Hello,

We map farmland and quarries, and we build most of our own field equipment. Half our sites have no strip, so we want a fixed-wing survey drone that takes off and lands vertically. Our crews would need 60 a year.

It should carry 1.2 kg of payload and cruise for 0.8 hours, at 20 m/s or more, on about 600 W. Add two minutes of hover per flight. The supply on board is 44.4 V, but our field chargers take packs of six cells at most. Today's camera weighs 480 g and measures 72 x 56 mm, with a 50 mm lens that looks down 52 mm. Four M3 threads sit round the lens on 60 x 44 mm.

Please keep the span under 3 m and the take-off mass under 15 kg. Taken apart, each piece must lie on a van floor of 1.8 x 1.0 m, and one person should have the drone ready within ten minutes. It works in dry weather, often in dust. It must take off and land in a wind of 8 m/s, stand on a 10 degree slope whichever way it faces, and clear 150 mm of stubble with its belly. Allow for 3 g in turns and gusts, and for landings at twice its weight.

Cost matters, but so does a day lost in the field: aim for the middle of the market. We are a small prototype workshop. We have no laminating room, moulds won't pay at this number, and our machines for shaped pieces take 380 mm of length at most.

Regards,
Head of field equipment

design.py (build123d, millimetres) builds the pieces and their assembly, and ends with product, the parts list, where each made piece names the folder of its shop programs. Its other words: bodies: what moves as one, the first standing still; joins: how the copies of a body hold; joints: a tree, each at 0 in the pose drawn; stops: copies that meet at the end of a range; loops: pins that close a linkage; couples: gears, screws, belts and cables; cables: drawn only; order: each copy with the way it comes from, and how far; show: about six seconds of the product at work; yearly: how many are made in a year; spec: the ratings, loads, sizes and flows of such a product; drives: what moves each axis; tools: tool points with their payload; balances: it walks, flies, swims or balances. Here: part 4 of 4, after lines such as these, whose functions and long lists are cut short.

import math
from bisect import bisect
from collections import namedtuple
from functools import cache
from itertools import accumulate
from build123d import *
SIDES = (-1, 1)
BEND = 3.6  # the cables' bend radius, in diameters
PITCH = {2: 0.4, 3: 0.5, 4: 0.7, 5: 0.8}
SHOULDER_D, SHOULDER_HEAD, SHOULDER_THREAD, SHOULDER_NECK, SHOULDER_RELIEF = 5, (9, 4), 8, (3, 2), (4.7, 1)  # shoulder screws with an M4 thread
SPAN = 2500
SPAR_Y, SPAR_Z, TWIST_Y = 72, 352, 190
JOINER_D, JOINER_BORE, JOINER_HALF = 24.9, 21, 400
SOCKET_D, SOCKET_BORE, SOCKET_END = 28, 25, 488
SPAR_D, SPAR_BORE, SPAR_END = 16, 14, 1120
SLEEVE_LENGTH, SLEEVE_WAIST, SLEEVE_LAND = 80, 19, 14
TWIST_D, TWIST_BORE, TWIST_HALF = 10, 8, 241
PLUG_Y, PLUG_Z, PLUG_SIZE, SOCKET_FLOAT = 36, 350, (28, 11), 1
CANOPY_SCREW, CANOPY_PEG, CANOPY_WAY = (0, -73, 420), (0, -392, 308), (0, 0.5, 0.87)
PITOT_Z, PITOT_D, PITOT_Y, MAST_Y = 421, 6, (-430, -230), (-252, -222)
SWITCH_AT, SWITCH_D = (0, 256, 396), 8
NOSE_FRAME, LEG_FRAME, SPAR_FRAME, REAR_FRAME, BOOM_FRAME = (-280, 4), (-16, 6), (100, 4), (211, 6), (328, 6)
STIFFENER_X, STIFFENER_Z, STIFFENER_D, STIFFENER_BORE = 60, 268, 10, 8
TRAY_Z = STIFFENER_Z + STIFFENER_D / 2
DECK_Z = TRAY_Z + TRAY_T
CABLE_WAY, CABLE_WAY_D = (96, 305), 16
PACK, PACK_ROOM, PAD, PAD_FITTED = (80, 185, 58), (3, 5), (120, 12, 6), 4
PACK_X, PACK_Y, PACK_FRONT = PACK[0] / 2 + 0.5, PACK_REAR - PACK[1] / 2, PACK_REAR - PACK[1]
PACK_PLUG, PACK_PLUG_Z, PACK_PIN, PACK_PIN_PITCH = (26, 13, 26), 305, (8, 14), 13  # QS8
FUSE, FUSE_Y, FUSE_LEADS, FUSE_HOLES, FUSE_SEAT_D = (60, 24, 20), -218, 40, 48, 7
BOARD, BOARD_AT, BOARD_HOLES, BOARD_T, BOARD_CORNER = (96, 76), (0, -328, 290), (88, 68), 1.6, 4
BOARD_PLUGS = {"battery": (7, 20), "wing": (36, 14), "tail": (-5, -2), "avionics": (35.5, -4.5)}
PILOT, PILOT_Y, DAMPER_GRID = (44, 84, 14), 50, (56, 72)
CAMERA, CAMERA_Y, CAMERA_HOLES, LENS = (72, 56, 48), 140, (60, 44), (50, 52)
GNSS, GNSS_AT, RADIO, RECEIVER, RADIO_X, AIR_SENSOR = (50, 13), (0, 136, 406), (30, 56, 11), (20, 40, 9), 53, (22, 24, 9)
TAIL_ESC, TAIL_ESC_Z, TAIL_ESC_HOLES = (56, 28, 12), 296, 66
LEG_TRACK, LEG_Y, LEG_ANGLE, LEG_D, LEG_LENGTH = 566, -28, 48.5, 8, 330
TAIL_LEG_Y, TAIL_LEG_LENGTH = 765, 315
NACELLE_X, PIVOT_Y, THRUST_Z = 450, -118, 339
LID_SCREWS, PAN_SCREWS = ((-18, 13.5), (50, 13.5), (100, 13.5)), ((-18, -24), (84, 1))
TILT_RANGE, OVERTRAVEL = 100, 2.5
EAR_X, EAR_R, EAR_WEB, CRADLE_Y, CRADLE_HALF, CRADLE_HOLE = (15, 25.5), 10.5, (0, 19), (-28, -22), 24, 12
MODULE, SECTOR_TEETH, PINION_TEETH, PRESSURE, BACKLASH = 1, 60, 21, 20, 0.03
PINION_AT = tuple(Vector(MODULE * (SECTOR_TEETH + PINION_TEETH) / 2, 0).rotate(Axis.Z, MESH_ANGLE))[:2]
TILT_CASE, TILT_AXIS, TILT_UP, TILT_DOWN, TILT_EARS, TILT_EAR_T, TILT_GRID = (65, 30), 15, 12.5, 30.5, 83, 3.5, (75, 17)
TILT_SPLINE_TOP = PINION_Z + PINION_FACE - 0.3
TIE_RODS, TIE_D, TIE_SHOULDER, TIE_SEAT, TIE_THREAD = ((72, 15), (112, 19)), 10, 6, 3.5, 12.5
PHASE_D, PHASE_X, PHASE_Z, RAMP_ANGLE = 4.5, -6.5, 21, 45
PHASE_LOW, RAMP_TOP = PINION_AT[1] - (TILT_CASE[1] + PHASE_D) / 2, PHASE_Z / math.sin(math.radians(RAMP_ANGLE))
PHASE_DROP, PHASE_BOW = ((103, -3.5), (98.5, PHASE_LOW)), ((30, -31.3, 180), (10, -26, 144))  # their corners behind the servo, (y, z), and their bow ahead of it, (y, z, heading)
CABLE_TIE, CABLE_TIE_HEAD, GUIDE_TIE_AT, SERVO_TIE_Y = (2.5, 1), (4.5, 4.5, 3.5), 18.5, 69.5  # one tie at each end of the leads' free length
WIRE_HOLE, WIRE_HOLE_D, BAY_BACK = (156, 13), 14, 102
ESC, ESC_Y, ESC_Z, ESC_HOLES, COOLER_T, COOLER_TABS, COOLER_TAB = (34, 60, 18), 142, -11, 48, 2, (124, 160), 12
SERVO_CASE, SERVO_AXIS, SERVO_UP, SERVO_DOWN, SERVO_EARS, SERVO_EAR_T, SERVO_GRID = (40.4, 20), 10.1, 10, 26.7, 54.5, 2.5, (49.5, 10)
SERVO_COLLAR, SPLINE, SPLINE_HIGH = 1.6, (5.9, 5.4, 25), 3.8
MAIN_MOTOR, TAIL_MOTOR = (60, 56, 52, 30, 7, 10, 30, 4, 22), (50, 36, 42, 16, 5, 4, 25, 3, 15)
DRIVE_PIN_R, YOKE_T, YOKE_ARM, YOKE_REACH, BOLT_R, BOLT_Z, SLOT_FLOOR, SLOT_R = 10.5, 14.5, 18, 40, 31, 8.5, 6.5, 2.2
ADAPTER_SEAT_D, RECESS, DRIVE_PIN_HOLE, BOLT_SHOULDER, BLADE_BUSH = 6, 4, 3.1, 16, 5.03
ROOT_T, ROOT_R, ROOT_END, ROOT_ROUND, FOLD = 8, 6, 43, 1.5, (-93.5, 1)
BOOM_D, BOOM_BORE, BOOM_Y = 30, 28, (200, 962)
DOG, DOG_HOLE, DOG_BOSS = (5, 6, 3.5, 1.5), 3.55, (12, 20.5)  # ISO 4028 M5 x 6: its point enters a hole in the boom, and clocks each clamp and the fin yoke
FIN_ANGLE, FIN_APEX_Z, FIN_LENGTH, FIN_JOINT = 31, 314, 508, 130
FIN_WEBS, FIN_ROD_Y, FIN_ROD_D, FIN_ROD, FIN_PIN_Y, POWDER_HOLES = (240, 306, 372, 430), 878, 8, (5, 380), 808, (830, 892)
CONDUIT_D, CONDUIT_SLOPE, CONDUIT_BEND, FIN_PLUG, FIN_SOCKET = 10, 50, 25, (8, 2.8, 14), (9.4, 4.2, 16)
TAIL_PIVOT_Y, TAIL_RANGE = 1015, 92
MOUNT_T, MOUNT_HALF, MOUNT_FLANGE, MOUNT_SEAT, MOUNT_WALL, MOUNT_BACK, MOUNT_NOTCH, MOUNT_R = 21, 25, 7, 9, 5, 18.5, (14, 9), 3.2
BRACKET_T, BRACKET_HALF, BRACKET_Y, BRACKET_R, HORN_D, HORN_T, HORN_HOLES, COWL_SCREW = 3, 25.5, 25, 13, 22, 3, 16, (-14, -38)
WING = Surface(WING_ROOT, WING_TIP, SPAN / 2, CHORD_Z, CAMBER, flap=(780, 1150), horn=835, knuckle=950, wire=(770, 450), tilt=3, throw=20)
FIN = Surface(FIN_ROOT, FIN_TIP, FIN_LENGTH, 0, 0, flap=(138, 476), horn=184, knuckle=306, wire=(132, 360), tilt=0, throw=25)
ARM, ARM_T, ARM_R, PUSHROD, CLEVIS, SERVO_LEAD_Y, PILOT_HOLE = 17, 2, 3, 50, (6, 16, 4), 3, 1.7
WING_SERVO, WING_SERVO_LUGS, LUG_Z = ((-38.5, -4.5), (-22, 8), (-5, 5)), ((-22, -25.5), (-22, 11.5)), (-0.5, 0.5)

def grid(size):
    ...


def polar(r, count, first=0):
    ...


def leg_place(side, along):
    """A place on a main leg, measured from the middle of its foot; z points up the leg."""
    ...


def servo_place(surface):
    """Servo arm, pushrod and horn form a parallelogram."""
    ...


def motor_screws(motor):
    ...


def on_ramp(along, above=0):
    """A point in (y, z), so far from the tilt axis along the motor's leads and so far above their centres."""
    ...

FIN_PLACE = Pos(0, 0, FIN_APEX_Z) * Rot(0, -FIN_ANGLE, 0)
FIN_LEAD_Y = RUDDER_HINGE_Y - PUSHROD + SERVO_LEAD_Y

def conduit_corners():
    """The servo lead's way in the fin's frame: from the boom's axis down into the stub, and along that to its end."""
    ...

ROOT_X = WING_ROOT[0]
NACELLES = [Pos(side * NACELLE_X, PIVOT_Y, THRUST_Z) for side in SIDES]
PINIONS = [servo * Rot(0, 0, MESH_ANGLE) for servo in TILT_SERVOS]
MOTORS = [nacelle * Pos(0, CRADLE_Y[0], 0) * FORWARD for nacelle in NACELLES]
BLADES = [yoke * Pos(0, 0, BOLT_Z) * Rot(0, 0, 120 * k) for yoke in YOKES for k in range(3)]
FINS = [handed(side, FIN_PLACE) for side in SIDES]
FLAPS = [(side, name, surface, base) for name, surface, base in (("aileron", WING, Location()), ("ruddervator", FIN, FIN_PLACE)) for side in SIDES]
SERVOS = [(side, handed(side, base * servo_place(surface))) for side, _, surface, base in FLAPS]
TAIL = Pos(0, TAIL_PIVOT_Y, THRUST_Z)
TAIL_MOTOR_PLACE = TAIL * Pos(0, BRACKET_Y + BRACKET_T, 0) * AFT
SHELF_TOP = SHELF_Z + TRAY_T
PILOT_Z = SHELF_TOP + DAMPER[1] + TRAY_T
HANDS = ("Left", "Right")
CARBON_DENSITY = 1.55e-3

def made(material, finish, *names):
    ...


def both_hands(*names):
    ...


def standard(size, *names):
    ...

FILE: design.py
def unit(name, material, finish, grams, threads=()):
    return {"bought": name, "material": material, "finish": finish, "grams": grams, **({"threads": list(threads)} if threads else {})}


def carbon(d, bore, length, finish="black plastic", note=""):
    size = f"tube {d} x {bore}" if bore else f"rod {d}"
    return unit(f"carbon fibre {size}, {length} long{note}", "carbon fibre", finish, round(CARBON_DENSITY * math.pi / 4 * (d * d - bore * bore) * length))


def threads(d, spots, z0, z1, male=False):
    return [{"male": male, "d": d, "pitch": PITCH[d], "from": [x, y, z0], "to": [x, y, z1]} for x, y in spots]


def motor_unit(title, name, motor, grams):
    return {f"{title} stator": unit(name, "steel", "black paint", 0.6 * grams, threads(motor[7], motor_screws(motor), 0, motor[4])),
            f"{title} bell": unit(name, "steel", "black paint", 0.4 * grams, threads(3, polar(motor[8] / 2, 4, 45), motor[1], motor[1] - 7))}


def servo_unit(title, name, grams, output_grams, thread):
    return {title: unit(name, "aluminium", "black plastic", grams - output_grams), f"{title} output": unit(name, "steel", "steel", output_grams, thread)}


def shoulder_unit(shoulder, grams):
    return unit(f"shoulder screw {SHOULDER_D} x {shoulder}, M4, 12.9", "alloy steel 12.9", "blackened steel", grams, threads(4, [(0, 0)], -SHOULDER_NECK[1], -SHOULDER_THREAD, True))


# Screws in metal threads of the rotor heads, motors, tilt drives, boom, fins and legs are set with medium thread lock; through-bolts have lock nuts.
# The two wing screws, which come out for transport, have a nylon patch.
WING_SERVO_NAME = "slim wing servo 10 mm, digital, metal gears, potentiometer, 7.4 V, 0.8 N m"
PIECES = {
    **made("PA12", "white paint", "Tail cone", "Top hatch", "Tail root", "Tail cowl", "Hood",
           *both_hands("centre shell", "nose shell", "inner panel", "middle panel", "tip panel", "aileron", "fin", "ruddervator", "nacelle lid", "nacelle pan")),
    **made("PA12", "#1b1d22 paint", "Canopy", "Belly hatch", "Payload hatch"),
    **made("PA12", "white plastic", "Battery stop", "Nut block", "Lead guide"),
    **made("plywood", "plywood", "Nose frame", "Leg frame", "Spar frame", "Rear frame", "Boom frame", "Battery tray", "Payload plate", "Avionics shelf", "Avionics tray",
           "Root rib", "Inner joint rib", "Outer joint rib", "Nacelle rib"),
    **made("acrylic", "clear", "Camera window"),
    **made("ABS", "white plastic", "Servo cover"),
    **made("aluminium 6061-T6", "aluminium", "Leg socket", "Boom clamp", "Fin yoke", "Spar sleeve", "Tube end", "Tie rod", "Servo bridge", "Bearing spacer", "Tail mount", "Propeller cap"),
    **made("aluminium 7075-T6", "aluminium", *both_hands("side plate"), "Stop rod", "Cradle", "Hub adapter", "Hub yoke", "Hub cap"),
    **made("aluminium 5052-H32", "aluminium", "Cooling plate", "Tail bracket"),
    **made("case-hardening steel 16MnCr5", "blackened steel", "Pinion"),
    **made("alloy steel 42CrMo4", "blackened steel", "Sector"),
    **made("stainless steel 303", "stainless steel", "Pivot shaft", "Idler spacer"),
    **made("stainless steel 304", "stainless steel", "Aileron wire", "Ruddervator wire"),
    **made("FR4", "green plastic", "Power board"),
    "Stiffening tube": carbon(STIFFENER_D, STIFFENER_BORE, REAR_FRAME[0] - NOSE_FRAME[0] + NOSE_FRAME[1]),
    "Wing joiner": carbon(JOINER_D, JOINER_BORE, 2 * JOINER_HALF),
    "Anti-twist tube": carbon(TWIST_D, TWIST_BORE, 2 * TWIST_HALF),
    "Socket tube": carbon(SOCKET_D, SOCKET_BORE, SOCKET_END - ROOT_X),
    "Outer spar": carbon(SPAR_D, SPAR_BORE, SPAR_END - SOCKET_END + SLEEVE_LENGTH),
    "Main leg": carbon(LEG_D, 0, LEG_LENGTH),
    "Tail leg": carbon(LEG_D, LEG_D - 2, TAIL_LEG_LENGTH),
    "Fin rod": carbon(FIN_ROD_D, 0, FIN_ROD[1] - FIN_ROD[0], note=", cross-drilled"),
    "Tail boom": carbon(BOOM_D, BOOM_BORE, BOOM_Y[1] - BOOM_Y[0], "white paint", ", cross-drilled and painted"),
    "Left rotor blade": unit("folding carbon propeller blade 24 x 14 inch, root bushed for a 5 mm pin, clockwise", "carbon fibre", "black plastic", 32),
    "Right rotor blade": unit("folding carbon propeller blade 24 x 14 inch, root bushed for a 5 mm pin, anticlockwise", "carbon fibre", "black plastic", 32),
    "Tail propeller": unit("carbon propeller 16 x 7 inch, two blades", "carbon fibre", "black plastic", 30),
    **motor_unit("Main motor", "brushless outrunner motor 5230, 130 KV, 44.4 V, 2000 W, leads out through the base", MAIN_MOTOR, 480),
    **motor_unit("Tail motor", "brushless outrunner motor 4216, 200 KV, 44.4 V, 700 W", TAIL_MOTOR, 190),
    **servo_unit("Tilt servo", "digital servo, case 65 x 30, 300 degrees, absolute magnetic encoder, one-wire serial bus that reports its angle, two ball bearings, 7.4 V, 5 N m", 160, 8,
                 threads(4, [(0, 0)], TILT_SPLINE_TOP, TILT_SPLINE_TOP - 9)),
    **servo_unit("Tail servo", "digital servo, standard case, potentiometer, 7.4 V, 3.2 N m", 65, 2,
                 threads(3, [(0, 0)], SERVO_UP + SERVO_COLLAR + SPLINE_HIGH, SERVO_UP + SERVO_COLLAR + SPLINE_HIGH - 6)),
    "Servo horn": unit("disc servo horn 22, 25 teeth, 4 x M3", "aluminium", "aluminium", 3, threads(3, polar(HORN_HOLES / 2, 4, 45), BRACKET_HALF - MOUNT_SEAT, BRACKET_HALF - MOUNT_SEAT - HORN_T)),
    "Surface servo": unit(WING_SERVO_NAME, "aluminium", "black plastic", 24),
    "Servo arm": unit(WING_SERVO_NAME, "aluminium", "aluminium", 2),
    "Clevis": unit("clevis M2", "steel", "zinc steel", 1.5, [{"male": False, "d": 2, "pitch": PITCH[2], "from": [0, CLEVIS[1], 0], "to": [0, 7, 0]}]),
    "Main speed controller": unit("brushless speed controller 12S, 80 A, with a 7.4 V 6 A regulator", "aluminium", "black paint", 95, threads(3, [(0, side * ESC_HOLES / 2) for side in SIDES], 0, 6)),
    "Tail speed controller": unit("brushless speed controller 12S, 40 A, with a 7.4 V 5 A regulator", "aluminium", "black paint", 48),
    "Battery pack": unit("lithium polymer battery pack 6S, 22.2 V, 14 Ah, with protection and thermistor", "lithium polymer", "#2c4f9e plastic", 1850),
    "Pack plug": unit("keyed anti-spark battery plug QS8-S, 110 A lasting", "PA6", "black plastic", 20),
    "Main fuse": unit("bolt-down fuse 100 A 58 V in its covered holder", "PA6", "black plastic", 35, threads(3, polar(FUSE_HOLES / 2, 2), 0, 6)),
    "Battery pad": unit("self-adhesive foam strip 12 x 6, 120 long", "foam", "black foam", 1),
    "Thumb screw": unit("knurled thumb screw M4 x 12, with collar, head 16 x 9.5", "stainless steel 303", "stainless steel", 8.7, threads(4, [(0, 0)], 0, -12, True)),
    "Battery strap": {**unit("hook and loop battery strap 20 wide", "fabric", "black fabric", 9), "flexible": True},
    "Guide tie": {**unit("cable tie 2.5 x 100, weatherproof, 80 N", "PA6", "black plastic", 0.2), "flexible": True},
    "Servo tie": {**unit("cable tie 2.5 x 200, weatherproof, 80 N", "PA6", "black plastic", 0.5), "flexible": True},
    "Autopilot": unit("autopilot with gyros, accelerometers and barometer, 12 servo outputs, one-wire serial servo bus, 5 V 3 W", "ABS", "dark grey plastic", 60),
    "Telemetry radio": unit("telemetry radio 900 MHz, 5 V 2 W", "ABS", "black plastic", 30),
    "Control receiver": unit("radio control receiver 2.4 GHz, 5 V 0.5 W", "ABS", "black plastic", 12),
    "Satellite receiver": unit("GNSS receiver with compass, 5 V 1 W", "ABS", "black plastic", 33),
    "Airspeed sensor": unit("differential pressure airspeed sensor, 5 V 0.1 W", "ABS", "black plastic", 6),
    "Arming switch": unit("arming push button switch 8, lit, 5 V", "ABS", "black plastic", 4),
    "Camera": unit("mapping camera 24 MP with 35 mm lens, 7.4 V 5 W", "aluminium", "black paint", 480, threads(3, grid(CAMERA_HOLES), 0, 6)),
    "Damper": unit("hollow silicone vibration damping ball 14 x 8 for autopilots, necks for 5 mm holes, 30 Shore A, 0.6 N/mm", "silicone", "black rubber", 0.6),
    "Wing plug": unit("keyed wing connector plug, 2 x 60 A and 9 signal contacts", "PA6", "yellow plastic", 9),
    "Wing socket": unit("keyed wing connector socket, 2 x 60 A and 9 signal contacts", "PA6", "yellow plastic", 9),
    "Pitot tube": unit("pitot-static tube 6 x 200", "aluminium", "aluminium", 12),
    "Pitot cover": unit("pitot cover with warning streamer", "fabric", "#d8243c fabric", 14),
    "Foot": unit("rubber end cap 8", "rubber", "black rubber", 1),
    "Fin plug": unit("keyed servo connector plug, 3 contacts", "PA6", "black plastic", 1),
    "Fin socket": unit("keyed servo connector socket, 3 contacts", "PA6", "black plastic", 1),
    "Tie screw": shoulder_unit(TIE_SHOULDER, 3.4),
    "Blade bolt": shoulder_unit(BOLT_SHOULDER, 4.9),
    "Dog screw": unit("set screw with dog point ISO4028 M5x6", "steel", "blackened steel", 0.6, threads(DOG[0], [(0, 0)], 0, DOG[3] - DOG[1], True)),
    "Socket washer": unit("large washer ISO7093 M3, 9 x 0.8, zinc steel", "mild steel", "zinc steel", 0.35),
    "Spline washer": unit("large washer ISO7093 M4, 12 x 1, zinc steel", "mild steel", "zinc steel", 0.77),
    "Blade washer": {**unit("disc spring DIN 2093 C, 10 x 5.2 x 0.25, 58 N", "stainless spring steel 301", "stainless steel", 0.11), "flexible": True},
    **standard("BEARING 6901", "Pivot bearing inner ring", "Pivot bearing outer ring"),
    **standard("BEARING 683", "Idler bearing inner ring", "Idler bearing outer ring"),
    **standard("ISO7380 M3x6", "Board screw", "Controller screw", "Fairing screw", "Horn screw", "Bracket screw"),
    **standard("ISO7380 M3x8", "Hatch screw", "Camera screw", "Tail servo screw", "Tail motor screw"),
    **standard("ISO7380 M3x12", "Cowl screw", "Idler screw", "Fin screw"),
    **standard("ISO7380 M3x14", "Tail controller screw"),
    **standard("ISO7380 M3x16", "Socket screw", "Mount screw", "Propeller screw"),
    **standard("ISO7380 M3x20", "Hood screw"),
    **standard("ISO7380 M3x22", "Clamp screw"),
    **standard("ISO7380 M4x8", "Spline screw"),
    **standard("ISO7380 M4x10", "Canopy screw", "Motor screw", "Bridge screw"),
    **standard("ISO7380 M4x12", "Stop screw", "Tilt servo screw", "Wing screw"),
    **standard("ISO10642 M3x8", "Fuse screw"),
    **standard("ISO4762 M3x8", "Sector screw"),
    **standard("ISO4762 M3x10", "Adapter screw", "Guide screw"),
    **standard("ISO4762 M3x14", "Pinch screw"),
    **standard("ISO4762 M5x16", "Cap screw"),
    **standard("ISO4026 M4x5", "Cradle screw", "Leg screw"),
    **standard("TAPPING 2.2x6.5", "Lug screw", "Cover screw"),
    **standard("ISO4032 M2", "Pushrod nut"),
    **standard("ISO10511 M3", "Tail controller nut", "Clamp nut"),
    **standard("ISO10511 M4", "Blade nut"),
    **standard("INSERT M3x5", "Hatch insert", "Board insert"),
    **standard("INSERT M4x6", "Canopy insert", "Stop insert"),
    **standard("ISO2338 2x6", "Clevis pin"),
    **standard("ISO2338 3x8", "Bridge dowel"),
    **standard("ISO2338 3x12", "Drive pin"),
    **standard("ISO2338 4x10", "Tail stop pin"),
    **standard("ISO2338 4x12", "Sector pin"),
    **standard("ISO2338 4x20", "Fin pin"),
    **standard("ROD M2x30", "Pushrod"),
}


# ---- Bodies, joins and joints

def nth(name, k=0, count=1):
    """The copies of a piece in the k-th lot of count."""
    return [f"{name}-{k * count + i + 1}" for i in range(count)]


def one(name, k=0):
    return f"{name}-{k + 1}"


def ones(k, *names):
    return [one(name, k) for name in names]


def point(place, *offset):
    return [round(v, 3) for v in (place * Pos(*offset) if offset else place).position]


def way(place, *direction):
    return [round(v, 5) for v in (place * Pos(*direction)).position - place.position]


def hinge(name, on, place, axis, **more):
    return {"name": name, "type": "hinge", "on": on, "moves": name, "at": point(place), "axis": way(place, *axis), **more}


def drive(joint, by, rated, peak, speed):
    return {"joint": joint, "by": by, "rated": rated, "peak": peak, "speed": speed}


def joined(kind, piece, *others):
    return [[piece, other, kind] for other in others]


CENTRE_SHELLS, NOSE_SHELLS = (ones(0, *both_hands(name)) for name in ("centre shell", "nose shell"))
BELLY_INSERTS, TOP_INSERTS, PAYLOAD_INSERTS = ([lot[k::2] for k in range(2)] for lot in (nth("Hatch insert", 0, 4), nth("Hatch insert", 1, 4), nth("Hatch insert", 4, 2)))
bodies, joints, stops, loops, couples, drives = {"airframe": []}, [], [], [], [], []
joins = [
    [*CENTRE_SHELLS, "glue"], [*NOSE_SHELLS, "glue"], ["Canopy insert-1", NOSE_SHELLS[1], "press"],
    *(join for tube in nth("Stiffening tube", 0, 2) for join in joined("glue", tube, *ones(0, "Nose frame", "Leg frame", "Spar frame", "Rear frame", "Battery tray", "Payload plate"))),
    *joined("glue", "Avionics shelf-1", "Leg frame-1", "Spar frame-1"), ["Pitot tube-1", "Canopy-1", "glue"], ["Camera window-1", "Payload hatch-1", "glue"],
    # These six are held by adhesive foam tape, and peel off
    *joined("glue", "Avionics shelf-1", "Telemetry radio-1", "Control receiver-1"), ["Airspeed sensor-1", "Canopy-1", "glue"],
    ["Autopilot-1", "Avionics tray-1", "glue"], ["Satellite receiver-1", "Top hatch-1", "glue"], ["Battery pad-1", "Spar frame-1", "glue"],
    *(join for damper in nth("Damper", 0, 4) for join in joined("snap", damper, "Avionics shelf-1", "Avionics tray-1")),
    ["Nut block-1", "Battery tray-1", "glue"], ["Stop insert-1", "Nut block-1", "press"],
    *(join for strap in nth("Battery strap", 0, 2) for join in joined("tie", strap, *nth("Battery pack", 0, 2), "Battery tray-1")),  # drawn tight by hook and loop
    *([*ones(k, "Pack plug", "Battery pack"), "press"] for k in range(2)),  # sprung contacts, pulled by hand
    *joined("clamp", "Tail boom-1", *nth("Boom clamp", 0, 2)),
    *joined("glue", "Tail root-1", "Tail boom-1", "Tail leg-1"), ["Foot-3", "Tail leg-1", "glue"],
    *joined("glue", "Fin yoke-1", "Tail boom-1", "Tail root-1"), *joined("glue", "Anti-twist tube-1", *nth("Tube end", 0, 2)),
    ["Idler bearing outer ring-1", "Tail bracket-1", "press"], ["Tail stop pin-1", "Tail mount-1", "press"],
]
for k, (side, hand) in enumerate(zip(SIDES, HANDS)):
    tilt, rotor, pinion_body = (f"{hand.lower()} {name}" for name in ("tilt", "rotor", "pinion"))
    inner, middle, tip, fin = (f"{hand} {name}-1" for name in ("inner panel", "middle panel", "tip panel", "fin"))
    plates, blades = ones(k, *both_hands("side plate")), nth(f"{hand} rotor blade", 0, 3)
    bodies[tilt] = [*ones(k, "Cradle", "Cradle screw", "Sector", "Sector pin", "Bearing spacer", "Lead guide", "Guide screw", "Guide tie", "Hood", "Main motor stator"), *nth("Motor screw", k, 4),
                    *(copy for name in ("Pivot shaft", "Sector screw", "Pivot bearing inner ring", "Hood screw") for copy in nth(name, k, 2))]
    bodies[pinion_body] = ones(k, "Pinion", "Spline washer", "Spline screw", "Tilt servo output")
    bodies[rotor] = [*ones(k, "Main motor bell", "Hub adapter", "Hub yoke", "Hub cap", "Cap screw"), *nth("Adapter screw", k, 4), *nth("Drive pin", k, 2), *nth("Blade bolt", k, 3), *nth("Blade nut", k, 3),
                     *nth("Blade washer", k, 6)]
    joints += [hinge(tilt, "airframe", NACELLES[k], (-1, 0, 0), range=[0, TILT_RANGE]), hinge(pinion_body, "airframe", PINIONS[k], (0, 0, 1)), hinge(rotor, tilt, MOTORS[k], (0, 0, side))]
    couples.append({"follows": pinion_body, "drive": tilt, "ratio": SECTOR_TEETH / PINION_TEETH, "between": ones(k, "Pinion", "Sector")})
    drives += [drive(tilt, ones(k, "Tilt servo", "Tilt servo output"), 4, 12, 60),  # 1.5 N m lasting and 5 peak, by 60 to 21 at 95%; the flanks bear 460 and 800 MPa
               drive(rotor, ones(k, "Main motor stator", "Main motor bell"), 2.4, 3.3, 27000)]  # 33 and 45 A; 48 N of hover take 1.9 N m, and 3.3 give 84 N
    for i, blade in enumerate(blades):
        fold = f"{hand.lower()} blade {i + 1}"
        bodies[fold] = [blade]
        joints.append(hinge(fold, rotor, BLADES[3 * k + i] * Pos(BOLT_R, 0, 0), (0, 1, 0), range=list(FOLD), holds_by=[one("Blade washer", 6 * k + 2 * i), blade]))
        stops += [{"joint": fold, "at": end, "between": [blade, one("Hub yoke", k)]} for end in FOLD]
    joins += [
        *joined("glue", CENTRE_SHELLS[k], NOSE_SHELLS[k], *ones(0, "Tail cone", "Leg frame", "Spar frame", "Rear frame", "Boom frame", "Wing joiner", "Anti-twist tube", "Arming switch")),
        *joined("press", CENTRE_SHELLS[k], *TOP_INSERTS[k], *PAYLOAD_INSERTS[k]),
        *joined("press", NOSE_SHELLS[k], *BELLY_INSERTS[k], *nth("Board insert", k, 2)), [NOSE_SHELLS[k], "Nose frame-1", "glue"],
        [*ones(k, "Main leg", "Foot"), "glue"],
        *joined("glue", inner, *ones(k, "Root rib", "Socket tube", "Inner joint rib"), *nth("Nacelle rib", k, 2)),
        *joined("glue", middle, *ones(k, "Inner joint rib", "Outer joint rib", "Outer spar")),
        *joined("glue", tip, *ones(k, "Outer joint rib", "Outer spar")),
        *joined("glue", one("Socket tube", k), *ones(k, "Spar sleeve", "Root rib"), *nth("Nacelle rib", k, 2)),
        *joined("glue", one("Outer spar", k), *ones(k, "Spar sleeve", "Inner joint rib", "Outer joint rib")),
        *joined("glue", one("Cooling plate", k), *nth("Nacelle rib", k, 2)),
        *(join for tie in nth("Tie rod", k, 2) for join in joined("glue", tie, *nth("Nacelle rib", k, 2))),
        *joined("glue", fin, *ones(k, "Fin rod", "Fin pin", "Fin plug")),
        [one("Aileron wire", k), tip, "glue"], [one("Ruddervator wire", k), fin, "glue"],  # a bead of silicone at the tip, cut to draw the wire
        [one("Wing plug", k), one("Root rib", k), "glue"], *([*ones(k, f"{name} plug", f"{name} socket"), "press"] for name in ("Wing", "Fin")),  # sprung contacts
        *joined("press", one("Servo bridge", k), *nth("Bridge dowel", k, 2)), [*ones(k, "Sector pin", "Cradle"), "press"],
        *([shaft, ring, "press"] for shaft, ring in zip(nth("Pivot shaft", k, 2), nth("Pivot bearing inner ring", k, 2))), [one("Pivot shaft", 2 * k + 1), one("Sector", k), "press"],
        [*ones(k, "Guide tie", "Lead guide"), "tie"], *joined("tie", *ones(k, "Servo tie", "Tilt servo", "Servo bridge")),
        *([ring, plate, "press"] for ring, plate in zip(nth("Pivot bearing outer ring", k, 2), plates)),
        *joined("press", one("Hub adapter", k), *nth("Drive pin", k, 2)),
    ]
for k, ((side, name, surface, _), (_, servo)) in enumerate(zip(FLAPS, SERVOS)):
    hand = HANDS[k % 2]
    flap_body, arm, pushrod = (f"{hand.lower()} {name}{part}" for part in ("", " servo", " pushrod"))
    bodies.update({flap_body: [f"{hand} {name}-1"], arm: [one("Servo arm", k)], pushrod: [one("Pushrod", k), *(copy for part in ("Pushrod nut", "Clevis", "Clevis pin") for copy in nth(part, k, 2))]})
    joints += [hinge(flap_body, "airframe", servo * Pos(0, PUSHROD, 0), (1, 0, 0), range=[-surface.throw, surface.throw]), hinge(arm, "airframe", servo, (1, 0, 0)),
               hinge(pushrod, arm, servo * Pos(0, 0, -ARM), (1, 0, 0))]
    loops.append({"between": [pushrod, flap_body], "at": point(servo, 0, PUSHROD, -ARM), "axis": way(servo, 1, 0, 0)})
    drives.append(drive(flap_body, ones(k, "Surface servo", "Servo arm"), 0.3, 0.8, 400))
    joins += [[pin, clevis, "press"] for pin, clevis in zip(nth("Clevis pin", k, 2), nth("Clevis", k, 2))]  # the pin is fast in one arm, and the other springs over it
bodies["tail tilt"] = [*ones(0, "Tail bracket", "Servo horn", "Horn screw", "Tail servo output", "Idler bearing outer ring", "Tail motor stator"), *nth("Bracket screw", 0, 4), *nth("Tail motor screw", 0, 4)]
bodies["tail rotor"] = [*ones(0, "Tail motor bell", "Tail propeller", "Propeller cap"), *nth("Propeller screw", 0, 2)]
bodies["pitot cover"] = ["Pitot cover-1"]
joints += [hinge("tail tilt", "airframe", TAIL, (-1, 0, 0), range=[0, TAIL_RANGE]), hinge("tail rotor", "tail tilt", TAIL_MOTOR_PLACE, (0, 0, 1)),
           {"name": "pitot cover", "type": "slide", "on": "airframe", "moves": "pitot cover", "at": [0, PITOT_Y[0], PITOT_Z], "axis": [0, -1, 0], "range": [0, 200], "loose": True}]
drives += [drive("tail tilt", ones(0, "Tail servo", "Tail servo output"), 1, 3.2, 300),
           drive("tail rotor", ones(0, "Tail motor stator", "Tail motor bell"), 0.6, 0.75, 42000)]  # 13 and 16 A; 21 N of hover take 0.43 N m


# ---- Order of assembly

TOP, BELOW, FRONT, REAR = (0, 0, 1), (0, 0, -1), (0, -1, 0), (0, 1, 0)


def put(copies, side=None, travel=40):
    copies = [copies] if isinstance(copies, str) else copies
    return {"put": copies, **({"from": list(side), "travel": travel} if side else {})}


def group(name, steps, side=None, travel=40):
    return [{"group": name, "steps": steps}, put(f"@{name}", side, travel)]


def from_both_sides(name, k, count, travel=30):
    return [put(nth(name, 2 * k + i, count), (side, 0, 0), travel) for i, side in enumerate(SIDES)]


def bearing(name, k):
    return ones(k, f"{name} bearing inner ring", f"{name} bearing outer ring")


def linkage_steps(k):
    below, across = way(SERVOS[k][1], *BELOW), way(SERVOS[k][1], 1, 0, 0)
    ends = [put(copy, way(SERVOS[k][1], *end), travel) for name, travel in (("Pushrod nut", 10), ("Clevis", 12)) for copy, end in zip(nth(name, k, 2), (FRONT, REAR))]
    return [put(ones(k, "Surface servo", "Servo arm"), below), put(nth("Lug screw", k, 2), below), put(one("Servo cover", k), below), put(nth("Cover screw", k, 2), below),
            *group(f"pushrod {k + 1}", [put(one("Pushrod", k)), *ends], below, 20),
            put(nth("Clevis pin", k, 2), across, 10)]


def tilt_drive_steps(k):
    """The pinion goes into mesh with the servo at the start of its travel and the cradle in cruise. A block between the ears backs both shafts while the bearings go on."""
    left, right, mesh = (-1, 0, 0), (1, 0, 0), way(PINIONS[k], 1, 0, 0)
    plates = [group(f"side plate {k + 1}{'ab'[i]}", [put(one(plate, k)), put(bearing("Pivot", 2 * k + i), (-side, 0, 0), 12)], (side, 0, 0), 20)
              for i, (side, plate) in enumerate(zip(SIDES, both_hands("side plate")))]
    return [
        put(one("Cradle", k)), put(ones(k, "Main motor stator", "Main motor bell"), FRONT), put(nth("Motor screw", k, 4), REAR),
        put(one("Sector pin", k), right, 20), *group(f"sector {k + 1}", [put(one("Sector", k)), put(one("Pivot shaft", 2 * k + 1), right, 25)], right, 20), put(nth("Sector screw", k, 2), right, 20),
        put(one("Pivot shaft", 2 * k), left, 20), put(one("Cradle screw", k), REAR, 10), put(one("Bearing spacer", k), left, 15),
        *group(f"tilt servo {k + 1}", [
            put(one("Servo bridge", k)), put(nth("Bridge dowel", k, 2), right, 15), put(ones(k, "Tilt servo", "Tilt servo output"), left), put(nth("Tilt servo screw", k, 4), left),
            *(put(copy, right, 20) for copy in ones(k, "Pinion", "Spline washer", "Spline screw"))], mesh, 30),
        put(one("Stop rod", k), BELOW), *plates[0], *plates[1], put(nth("Bridge screw", k, 2), right, 20), *from_both_sides("Stop screw", k, 1),
        put(one("Lead guide", k), TOP, 30), put(one("Guide screw", k), TOP, 20), *({"put": [tie], "in_place": "wound"} for tie in ones(k, "Guide tie", "Servo tie")),
    ]


def rotor_steps(k):
    blades = [step for i, place in enumerate(BLADES[3 * k:3 * k + 3]) for step in (
        put(one(f"{HANDS[k]} rotor blade", i), way(place, 1, 0, 0), 30), put(nth("Blade washer", 3 * k + i, 2), FRONT, 15),
        put(one("Blade bolt", 3 * k + i), way(place, 0, 1, 0), 25), put(one("Blade nut", 3 * k + i), way(place, 0, -1, 0), 10))]
    return [put(one("Hub adapter", k), FRONT), put(nth("Adapter screw", k, 4), FRONT), put(nth("Drive pin", k, 2), FRONT),
            *group(f"rotor {k + 1}", [put(one("Hub yoke", k)), *blades], FRONT), put(one("Hub cap", k), FRONT), put(one("Cap screw", k), FRONT)]


def wing_steps(k):
    side, hand = SIDES[k], HANDS[k]
    inboard, outboard, ribs = (-side, 0, 0), (side, 0, 0), nth("Nacelle rib", k, 2)
    return [
        put(f"{hand} inner panel-1"),
        *group(f"nacelle ribs {k + 1}", [put(one("Cooling plate", k)), put(one("Main speed controller", k), TOP), put(nth("Controller screw", k, 2), BELOW),
                                         put(nth("Tie rod", k, 2), TOP), put(ribs[0], (-1, 0, 0)), put(ribs[1], (1, 0, 0))], FRONT, 120),
        put(one("Socket tube", k), inboard, 340), put(one("Root rib", k), inboard), put(one("Wing plug", k), inboard), put(one("Wing socket", k), inboard),
        put(one("Spar sleeve", k), outboard, 100), put(one("Outer spar", k), outboard, 100), put(one("Inner joint rib", k), outboard, 650),
        put(f"{hand} middle panel-1", outboard, 650), put(one("Outer joint rib", k), outboard, 270), put(f"{hand} tip panel-1", outboard, 270),
        put(f"{hand} aileron-1", REAR, 70), put(one("Aileron wire", k), way(SERVOS[k][1], side, 0, 0), 500), *linkage_steps(k),
        *group(f"tilt drive {k + 1}", tilt_drive_steps(k), FRONT, 80), *from_both_sides("Tie screw", k, 2),
        put(one("Hood", k), TOP), put(nth("Hood screw", k, 2), TOP), put(f"{hand} nacelle pan-1", BELOW, 60), put(f"{hand} nacelle lid-1", TOP, 60),
        *from_both_sides("Fairing screw", k, len(LID_SCREWS + PAN_SCREWS)),
    ]


def fin_steps(k):
    side, hand = SIDES[k], HANDS[k]
    inboard, outboard = way(FINS[k], -side, 0, 0), way(FINS[k], side, 0, 0)
    return [*group(f"fin {k + 1}", [put(f"{hand} fin-1"), put(one("Fin rod", k), inboard, 270), put(one("Fin pin", k), inboard), put(f"{hand} ruddervator-1", REAR, 60),
                                    put(one("Ruddervator wire", k), outboard, 400), *linkage_steps(2 + k), put(one("Fin plug", k), inboard), put(one("Fin socket", k), inboard)], outboard, 135),
            put(one("Fin screw", k), way(FINS[k], *BELOW), 25)]


def centre_steps(k):
    return [put(CENTRE_SHELLS[k]), put(TOP_INSERTS[k], TOP), put(PAYLOAD_INSERTS[k], BELOW)]


def pack_step(k):
    """Forward, to the middle, and up through the canopy's opening."""
    return {"put": [one("Battery pack", k)], "path": [[0, -PACK[1] - 1, 0], [-SIDES[k] * PACK_X, 0, 0], [0, 0, 200]]}


# The pinch screws go in loose, and are drawn up once the dog screws have clocked the boom. The fins are the jig while tail root and fin yoke are bonded.
order = [
    *centre_steps(0),
    *group("boom frame", [put("Boom frame-1"), put("Boom clamp-1", REAR), put(nth("Clamp screw", 0, 2), REAR), put(nth("Clamp nut", 0, 2), FRONT), put("Pinch screw-1", (1, 0, 0))], (1, 0, 0), 100),
    *group("skeleton", [
        put("Leg frame-1"), put("Leg socket-1", FRONT), put(nth("Socket washer", 0, 8), REAR), put(nth("Socket screw", 0, 8), REAR), put(nth("Stiffening tube", 0, 2), REAR, 320),
        put("Spar frame-1", REAR, 130), put("Battery pad-1", FRONT),
        put("Battery tray-1", FRONT, 400), put("Nose frame-1", FRONT), put("Payload plate-1", TOP), put("Main fuse-1", BELOW), put(nth("Fuse screw", 0, 2), TOP),
        *group("nut block", [put("Nut block-1"), put("Stop insert-1", TOP)], BELOW),
        *group("rear frame", [put("Rear frame-1"), put("Tail speed controller-1", FRONT), put(nth("Tail controller screw", 0, 2), FRONT), put(nth("Tail controller nut", 0, 2), REAR)], REAR),
        *group("avionics", [put("Avionics shelf-1"), put(nth("Damper", 0, 4), TOP), put("Avionics tray-1", TOP),
                            put("Telemetry radio-1", TOP), put("Control receiver-1", TOP)], TOP)], (1, 0, 0), 160),
    *group("right centre shell", centre_steps(1), (1, 0, 0), 160), put("Arming switch-1", TOP),
    *group("nose", [put(NOSE_SHELLS[0]), put(NOSE_SHELLS[1], (1, 0, 0)), put(nth("Hatch insert", 0, 4), BELOW), put("Canopy insert-1", TOP), put(nth("Board insert", 0, 4), TOP, 15),
                    {"put": ["Power board-1"], "path": [[0, 0, 3], [0, 350, 0]]}, put(nth("Board screw", 0, 4), TOP, 15)], FRONT, 280),
    put("Tail cone-1", REAR), put("Tail boom-1", REAR, 300), put("Dog screw-1", BELOW, 70),
    put("Tail root-1", REAR, 240), put("Fin yoke-1", REAR, 100), put("Dog screw-3", TOP, 20),
    *(step for k, side in enumerate(SIDES) for step in (put(one("Main leg", k), way(leg_place(side, 0), *BELOW), 70), put(one("Foot", k), way(leg_place(side, 0), *BELOW), 15))),
    put(nth("Leg screw", 0, 2), FRONT, 10),
    put("Tail leg-1", BELOW), put("Foot-3", BELOW, 15), *fin_steps(0), *fin_steps(1),
    *group("tail mount", [put("Tail mount-1"), put("Tail stop pin-1", (-1, 0, 0)), put(ones(0, "Tail servo", "Tail servo output"), (1, 0, 0)), put(nth("Tail servo screw", 0, 4), (1, 0, 0)),
                          put("Boom clamp-2", FRONT), put(nth("Mount screw", 0, 2), FRONT), put("Pinch screw-2", (1, 0, 0))], REAR),
    put("Dog screw-2", BELOW, 20), put("Tail cowl-1", REAR, 100), put("Cowl screw-1", BELOW), put("Cowl screw-2", TOP), put("Servo horn-1", (1, 0, 0)),
    *group("tail motor", [put("Tail bracket-1"), put(bearing("Idler", 0), (-1, 0, 0)), put(ones(0, "Tail motor stator", "Tail motor bell"), REAR), put(nth("Tail motor screw", 0, 4), FRONT)], REAR),
    put("Idler spacer-1", TOP), put("Idler spacer-2", (-1, 0, 0)), put("Idler screw-1", (-1, 0, 0)), put("Horn screw-1", (1, 0, 0)), put(nth("Bracket screw", 0, 4), (1, 0, 0)),
    put("Wing joiner-1", (1, 0, 0), 600), put("Anti-twist tube-1", (1, 0, 0), 450),
    *(step for k, side in enumerate(SIDES) for step in (put(one("Tube end", k), (side, 0, 0)), *group(f"wing {k + 1}", wing_steps(k), (side, 0, 0), 260), put(one("Wing screw", k), TOP, 20))),
    put("Autopilot-1", TOP, 70), put("Camera-1", TOP, 220), put(nth("Camera screw", 0, 4), BELOW, 90),
    *group("payload hatch", [put("Payload hatch-1"), put("Camera window-1", TOP)], BELOW), put(nth("Hatch screw", 4, 2), BELOW),
    pack_step(0), pack_step(1), put("Battery stop-1", TOP), put("Thumb screw-1", TOP),
    *({"put": [strap], "in_place": "wound"} for strap in nth("Battery strap", 0, 2)), put(nth("Pack plug", 0, 2), FRONT, 20),
    put("Belly hatch-1", BELOW), put(nth("Hatch screw", 0, 4), BELOW),
    *group("top hatch", [put("Top hatch-1"), put("Satellite receiver-1", BELOW)], TOP), put(nth("Hatch screw", 1, 4), TOP),
    *group("canopy", [put("Canopy-1"), put("Pitot tube-1", FRONT), put("Airspeed sensor-1", BELOW)], CANOPY_WAY, 80), put("Canopy screw-1", TOP),
    *rotor_steps(0), *rotor_steps(1), put("Tail propeller-1", REAR), put("Propeller cap-1", REAR), put(nth("Propeller screw", 0, 2), REAR),
    put("Pitot cover-1", FRONT, 200),
]

# ---- Cables

def run(d, corners, body="airframe"):
    """Points and headings along straight runs, joined by bends of BEND diameters' radius."""
    corners = [Vector(c) for c in corners]
    ways = [(b - a).normalized() for a, b in zip(corners, corners[1:])]
    spots = [(corners[0], ways[0])]
    for corner, a, b in zip(corners[1:], ways, ways[1:]):
        back = max(BEND * d * math.tan(math.radians(a.get_angle(b)) / 2), d)
        spots += [(corner - a * back, a), (corner + b * back, b)]
    return [[body, [round(v, 2) for v in p], [round(v, 3) for v in heading]] for p, heading in [*spots, (corners[-1], ways[-1])]]


def lead(d, colour, *corners, then=()):
    return {"d": d, "finish": f"{colour} rubber", "through": run(d, corners) + list(then)}


def plug_at(name, side=1, dx=0, dy=0, high=0):
    x, y = BOARD_PLUGS[name]
    return BOARD_AT[0] + side * x + dx, BOARD_AT[1] + y + dy, BOARD_AT[2] + BOARD_T + high


POLES = (("red", 1), ("black", -1))
PACK_LEADS, PILOT_FRONT, PILOT_REAR, PLUG_HIGH = PACK_FRONT - PACK_PLUG[2], PILOT_Y - PILOT[1] / 2, PILOT_Y + PILOT[1] / 2, PILOT_Z + PILOT[2] / 2
TAIL_ESC_FRONT = REAR_FRAME[0] - REAR_FRAME[1] - TAIL_ESC[2]
OVER_PACKS = DECK_Z + PACK[2] + 4  # fixed leads run this high along the sills, clear of the packs' way in and out
# Rails:
#   44.4 V, 40 A in hover, 80 A lasting, 110 A peak: two packs in series, with anti-spark plugs of 110 A, through the 100 A fuse and 8 AWG leads to the M5 terminals J1 and J6
#     and the shunt of the power board. From J2 and J3, 12 AWG pairs run through the wing plugs to the two 80 A controllers (45 A peak each), and 12 AWG phase leads on to the motors.
#     From the 25 A fuse and J4, a 16 AWG pair runs to the 40 A tail controller (16 A peak), and three phase leads through the boom to its motor.
#   7.4 V, three times 5 to 6 A: each controller's own regulator feeds the tilt servo of its rotor (5 A at stall, the tail's 3.5); the signals come from the autopilot.
#   7.4 V, 5 A: the board's first converter, by J5 to the autopilot's servo rail; from there to two aileron servos (wing plugs) and two ruddervator servos (boom and fin plugs),
#     1.2 A each at stall, and to the camera. Each servo holds its own absolute encoder or potentiometer, and turns less than once; there are no brakes.
#   5 V, 2 A: the board's second converter, by J5 to the autopilot; from there to radio, receiver, GNSS, airspeed sensor and arming switch.
#   Stop: the arming switch and the radio's motor cut end the controllers' signals; either pack plug cuts all.
#   Arming: the front tilt servos report their angles on their signal wires; the autopilot arms the front motors only while both report 85 to 95 degrees.
# The leads to canopy, top hatch, wing sockets and fin sockets have service loops.
# Each main motor's phase leads are fine-stranded silicone wire in braided sleeves. They are tied to the servo and to the lead guide, and between the ties they bend through the tilt axis.
# Signal leads have several cores and end in keyed plugs; a servo's lead holds plus, minus and signal. Leads are sleeved where they pass frames and leave the boom, and in the loop at
# the tail's pivot, which is tied at both ends. Those cores, plugs, sleeves and ties are left off
cables = [
    *(lead(6.5, colour, plug_at("battery", pole, high=11), plug_at("battery", pole, dy=55, high=11),
           *((pole * (PACK_X + PACK_PIN_PITCH / 2), y, PACK_PLUG_Z) for y in (-175, PACK_LEADS))) for colour, pole in POLES),
    *(lead(6.5, "black", *((side * (PACK_X - PACK_PIN_PITCH / 2), y, PACK_PLUG_Z) for y in (PACK_LEADS, -140)),
           *((side * FUSE_LEADS / 2, y, TRAY_Z - FUSE[2] / 2) for y in (-182, FUSE_Y + FUSE[1] / 2))) for side in SIDES),
    *(lead(3, colour, plug_at("tail", dx=-pole * 2.5), (*plug_at("tail", dx=-pole * 2.5)[:2], OVER_PACKS), (-58 - 3 * pole, -275, OVER_PACKS), (-88 - 2 * pole, -200, OVER_PACKS),
           (-96 - 2 * pole, -75, 293.5), (-96 - 2 * pole, 115, 293.5), (-60, TAIL_ESC_FRONT + 4, TAIL_ESC_Z + 7 * pole), (-TAIL_ESC[0] / 2, TAIL_ESC_FRONT + 4, TAIL_ESC_Z + 7 * pole)) for colour, pole in POLES),
    lead(4.5, "black", plug_at("avionics"), (*plug_at("avionics")[:2], 355), (58, -270, 355), (60, -90, 375), (12, -30, PLUG_HIGH), (12, PILOT_FRONT, PLUG_HIGH)),
    *(lead(2, "black", (side * 18, PILOT_FRONT, PLUG_HIGH), (side * 18, -8, PLUG_HIGH), (side * RADIO_X, -8, SHELF_TOP + 5), (side * RADIO_X, PILOT_Y - size[1] / 2, SHELF_TOP + 5))
      for side, size in zip(SIDES, (RADIO, RECEIVER))),
    lead(2, "black", (0, PILOT_FRONT, PLUG_HIGH), (0, -40, PLUG_HIGH), (-56, -90, 378), (-56, -230, 362), (-56, -230, 382), (-56, -150, 392), (0, -150, PITOT_Z - 24),
         (0, MAST_Y[1] + 17 + AIR_SENSOR[1] / 2, PITOT_Z - 24)),
    *(lead(2.4, "white", (x, PITOT_Y[1] + 1.5, PITOT_Z - 1), (x, PITOT_Y[1] + 1.5, PITOT_Z - 25), (x, MAST_Y[1] + 17 - AIR_SENSOR[1] / 2, PITOT_Z - 25)) for x in (-1.4, 1.4)),  # pressure hoses
    lead(2.5, "black", (GNSS[0] / 2, GNSS_AT[1], GNSS_AT[2] - 8), (40, GNSS_AT[1], GNSS_AT[2] - 8), (40, GNSS_AT[1], OVER_PACKS), (40, 108, OVER_PACKS), (40, 108, 400), (12, PILOT_REAR - 8, 400),
         (4, PILOT_REAR - 22, PILOT_Z + PILOT[2])),
    *(lead(1.4, colour, (pole - 16, PILOT_REAR, PLUG_HIGH), (pole - 16, 215, PLUG_HIGH), (pole, 235, PLUG_HIGH - 1), (pole, SWITCH_AT[1] - SWITCH_D / 2, PLUG_HIGH - 1)) for colour, pole in POLES),
    lead(3, "black", (19, PILOT_REAR, PLUG_HIGH), (19, 128, PLUG_HIGH), (24, 128, DECK_Z + CAMERA[2])),
    lead(2, "white", (13, PILOT_REAR, PLUG_HIGH), (13, 110, PLUG_HIGH), (22, 172, 335), (22, TAIL_ESC_FRONT + 4, TAIL_ESC_Z + TAIL_ESC[1] / 2)),
    *(lead(2.5, colour, *start, (side * 7, 190, THRUST_Z - 6), (side * 5, BOOM_Y[1] - 3, THRUST_Z - 6), (side * 5, BOOM_Y[1] + 8, THRUST_Z - 15),
           (2 * side - 8, TAIL_PIVOT_Y - 8, THRUST_Z - 15), (2 * side - 11, TAIL_PIVOT_Y + 4, THRUST_Z - SERVO_CASE[1] / 2))
      for side, colour, start in ((-1, "black", ((-7, PILOT_REAR, PLUG_HIGH - 4), (-7, 104, PLUG_HIGH - 4), (-7, 156, THRUST_Z - 6))),
                                  (1, "red", ((10, TAIL_ESC_FRONT, TAIL_ESC_Z + 4), (10, 171, TAIL_ESC_Z + 4), (7, 171, THRUST_Z - 6))))),
    *(lead(2.5, "black", (3 * i, TAIL_ESC_FRONT, TAIL_ESC_Z + 4), (3 * i, 178, TAIL_ESC_Z + 4), (3 * i, 178, THRUST_Z + 4), (3 * i, BOOM_Y[1] + 5, THRUST_Z + 4), (3 * i, BOOM_Y[1] + 5, THRUST_Z + 22.5),
           (3 * i, TAIL_PIVOT_Y - 24, THRUST_Z + 22.5),  # they cross the pivot beside its axis
           then=[["airframe", point(TAIL, -22, 3 * i - 6, 21), [-0.97, 0, -0.24]], ["tail tilt", point(TAIL, -40, 10 + 2 * i, 5 + 2.2 * i), [0, 0.8, -0.6]],
                 ["tail tilt", point(TAIL, 1 - TAIL_MOTOR[0] / 2, BRACKET_Y + BRACKET_T + 2.5, 3 * i), [1, 0, 0]]]) for i in (-1, 0, 1)),
]
for k, side in enumerate(SIDES):
    wing = lambda d, colour, *corners: lead(d, colour, *((side * x, y, z) for x, y, z in corners))
    nacelle = lambda x, y, z: tuple(point(NACELLES[k], x, y, z))
    hole = (PIVOT_Y + WIRE_HOLE[0], THRUST_Z + WIRE_HOLE[1] - 0.5)
    to_nacelle = lambda y, a, b: ((ROOT_X + 12, y, PLUG_Z + b), (205, y, PLUG_Z + b), (235, hole[0] + a, hole[1] + b), (NACELLE_X - 20, hole[0] + a, hole[1] + b))
    esc_top, esc_front, servo_top = THRUST_Z + ESC_Z + ESC[2], ESC_Y - ESC[1] / 2, THRUST_Z + PINION_AT[1] + TILT_CASE[1] / 2
    aileron_servo, rudder_servo = (point(base * servo_place(surface), WING_SERVO[0][0], SERVO_LEAD_Y, 0) for surface, base in ((WING, Location()), (FIN, FIN_PLACE)))
    for colour, pole in POLES:
        y, z = PLUG_Y - 5.5 - 3.5 * pole, CABLE_WAY[1] + 3.5 - 3.5 * pole
        high, plug = OVER_PACKS + 7 - 2.3 * pole, plug_at("wing", dy=3.6 * pole)
        cables += [wing(4, colour, plug, (*plug[:2], high), (66, -262, high), (92, -170, high), (CABLE_WAY[0], -70, z),
                        (CABLE_WAY[0], y + 36, z), (114, y, PLUG_Z - 2), (ROOT_X - 14, y, PLUG_Z - 2)),
                   wing(4, colour, *to_nacelle(y, -2.3 * pole, -2.3), (NACELLE_X - 4, hole[0] - 5 - 4 * pole, esc_top + 1.5))]
    cables += [
        wing(4, "black", (PILOT[0] / 2, PLUG_Y + 8, PLUG_HIGH), (52, PLUG_Y + 8, PLUG_HIGH), (76, PLUG_Y + 48, 380), (94, PLUG_Y + 12, 374), (118, PLUG_Y + 8, PLUG_Z), (ROOT_X - 14, PLUG_Y + 8, PLUG_Z)),
        wing(2, "white", *to_nacelle(PLUG_Y + 3, -2, 2.6), (NACELLE_X + 4, hole[0] - 14, esc_top + 1)),
        wing(2.5, "black", *to_nacelle(PLUG_Y + 7, 2, 2.6), (NACELLE_X - 6, hole[0] - 12, esc_top + 4), (NACELLE_X - 6, PIVOT_Y + 98, esc_top + 3), (NACELLE_X - 6, PIVOT_Y + 84, servo_top)),
        wing(2.5, "black", (ROOT_X + 12, PLUG_Y + 11, PLUG_Z + 3), (186, PLUG_Y + 11, PLUG_Z + 3), (194, SPAR_Y - 12, SPAR_Z + 16.4), (202, SPAR_Y + 12, SPAR_Z + 16.4), (215, 112, SPAR_Z), (240, 118, SPAR_Z),
             (700, 118, SPAR_Z - 1), (aileron_servo[0] - 28, aileron_servo[1] + 1.8, aileron_servo[2] + 0.5), aileron_servo),
        wing(2.5, "black", (7, PILOT_REAR, PLUG_HIGH), (7, 108, PLUG_HIGH), (7, 108, THRUST_Z - 2.4), (7, FIN_LEAD_Y, THRUST_Z - 2.4), point(FIN_PLACE, *conduit_corners()[1]),
             point(FIN_PLACE, FIN_JOINT - FIN_SOCKET[2], FIN_LEAD_Y, 0)),
        wing(2.5, "black", point(FIN_PLACE, FIN_JOINT + FIN_PLUG[2] / 2, FIN_LEAD_Y, 0), rudder_servo),
        lead(2, "red", nacelle(-15, esc_front, ESC_Z + 6), nacelle(-15, PINION_AT[0] + TILT_CASE[0] - TILT_AXIS, ESC_Z + 6)),
    ]
    for x in (PHASE_X - PHASE_D, PHASE_X, PHASE_X + PHASE_D):
        to_tie = run(PHASE_D, [nacelle(x, y, z) for y, z in ((esc_front, 0), *PHASE_DROP, (SERVO_TIE_Y, PHASE_LOW))])
        bow = [["airframe", list(nacelle(x, y, z)), way(Rot(heading, 0, 0), *REAR)] for y, z, heading in PHASE_BOW]
        to_motor = run(PHASE_D, [nacelle(x, y, z) for y, z in (on_ramp(GUIDE_TIE_AT - CABLE_TIE[0] / 2), on_ramp(RAMP_TOP), (CRADLE_Y[0], PHASE_Z))], f"{HANDS[k].lower()} tilt")
        cables.append({"d": PHASE_D, "finish": "black fabric", "through": to_tie + bow + to_motor})



def tilts(angle):
    return {f"{name} tilt": angle for name in ("left", "right", "tail")}


def rotors(turns):
    return {f"{name} rotor": 360 * turns for name in ("left", "right", "tail")}


def surfaces(share):
    return {"left aileron": share * WING.throw, "right aileron": -share * WING.throw, "left ruddervator": share * FIN.throw, "right ruddervator": share * FIN.throw}


product = {
    "name": "Tilt-rotor VTOL drone",
    "yearly": 60,
    "pieces": PIECES, "bodies": bodies, "joins": joins, "joints": joints, "stops": stops, "loops": loops, "couples": couples, "drives": drives,
    "tools": [{"on": "Payload plate-1", "at": [0, CAMERA_Y, DECK_Z], "payload_kg": 1.2}],
    "balances": True,
    "cables": cables,
    "order": order,
    "show": [
        {"move": {"pitot cover": 200}, "seconds": 0.5},
        {"move": tilts(90), "seconds": 1.3},
        {"move": rotors(2), "seconds": 1.2, "steady": True},
        {"move": {**tilts(0), **rotors(5)}, "seconds": 1.8, "steady": True},
        {"move": {**surfaces(1), **rotors(6)}, "seconds": 0.6, "steady": True},
        {"move": {**surfaces(-1), **rotors(7)}, "seconds": 0.6, "steady": True},
        {"move": {**surfaces(0), **rotors(8)}, "seconds": 0.6, "steady": True},
    ],
    "spec": {"size": [SPAN, None, None], "grams": 12000, "volts": 44.4, "watts": 600, "run_hours": 0.8},
}
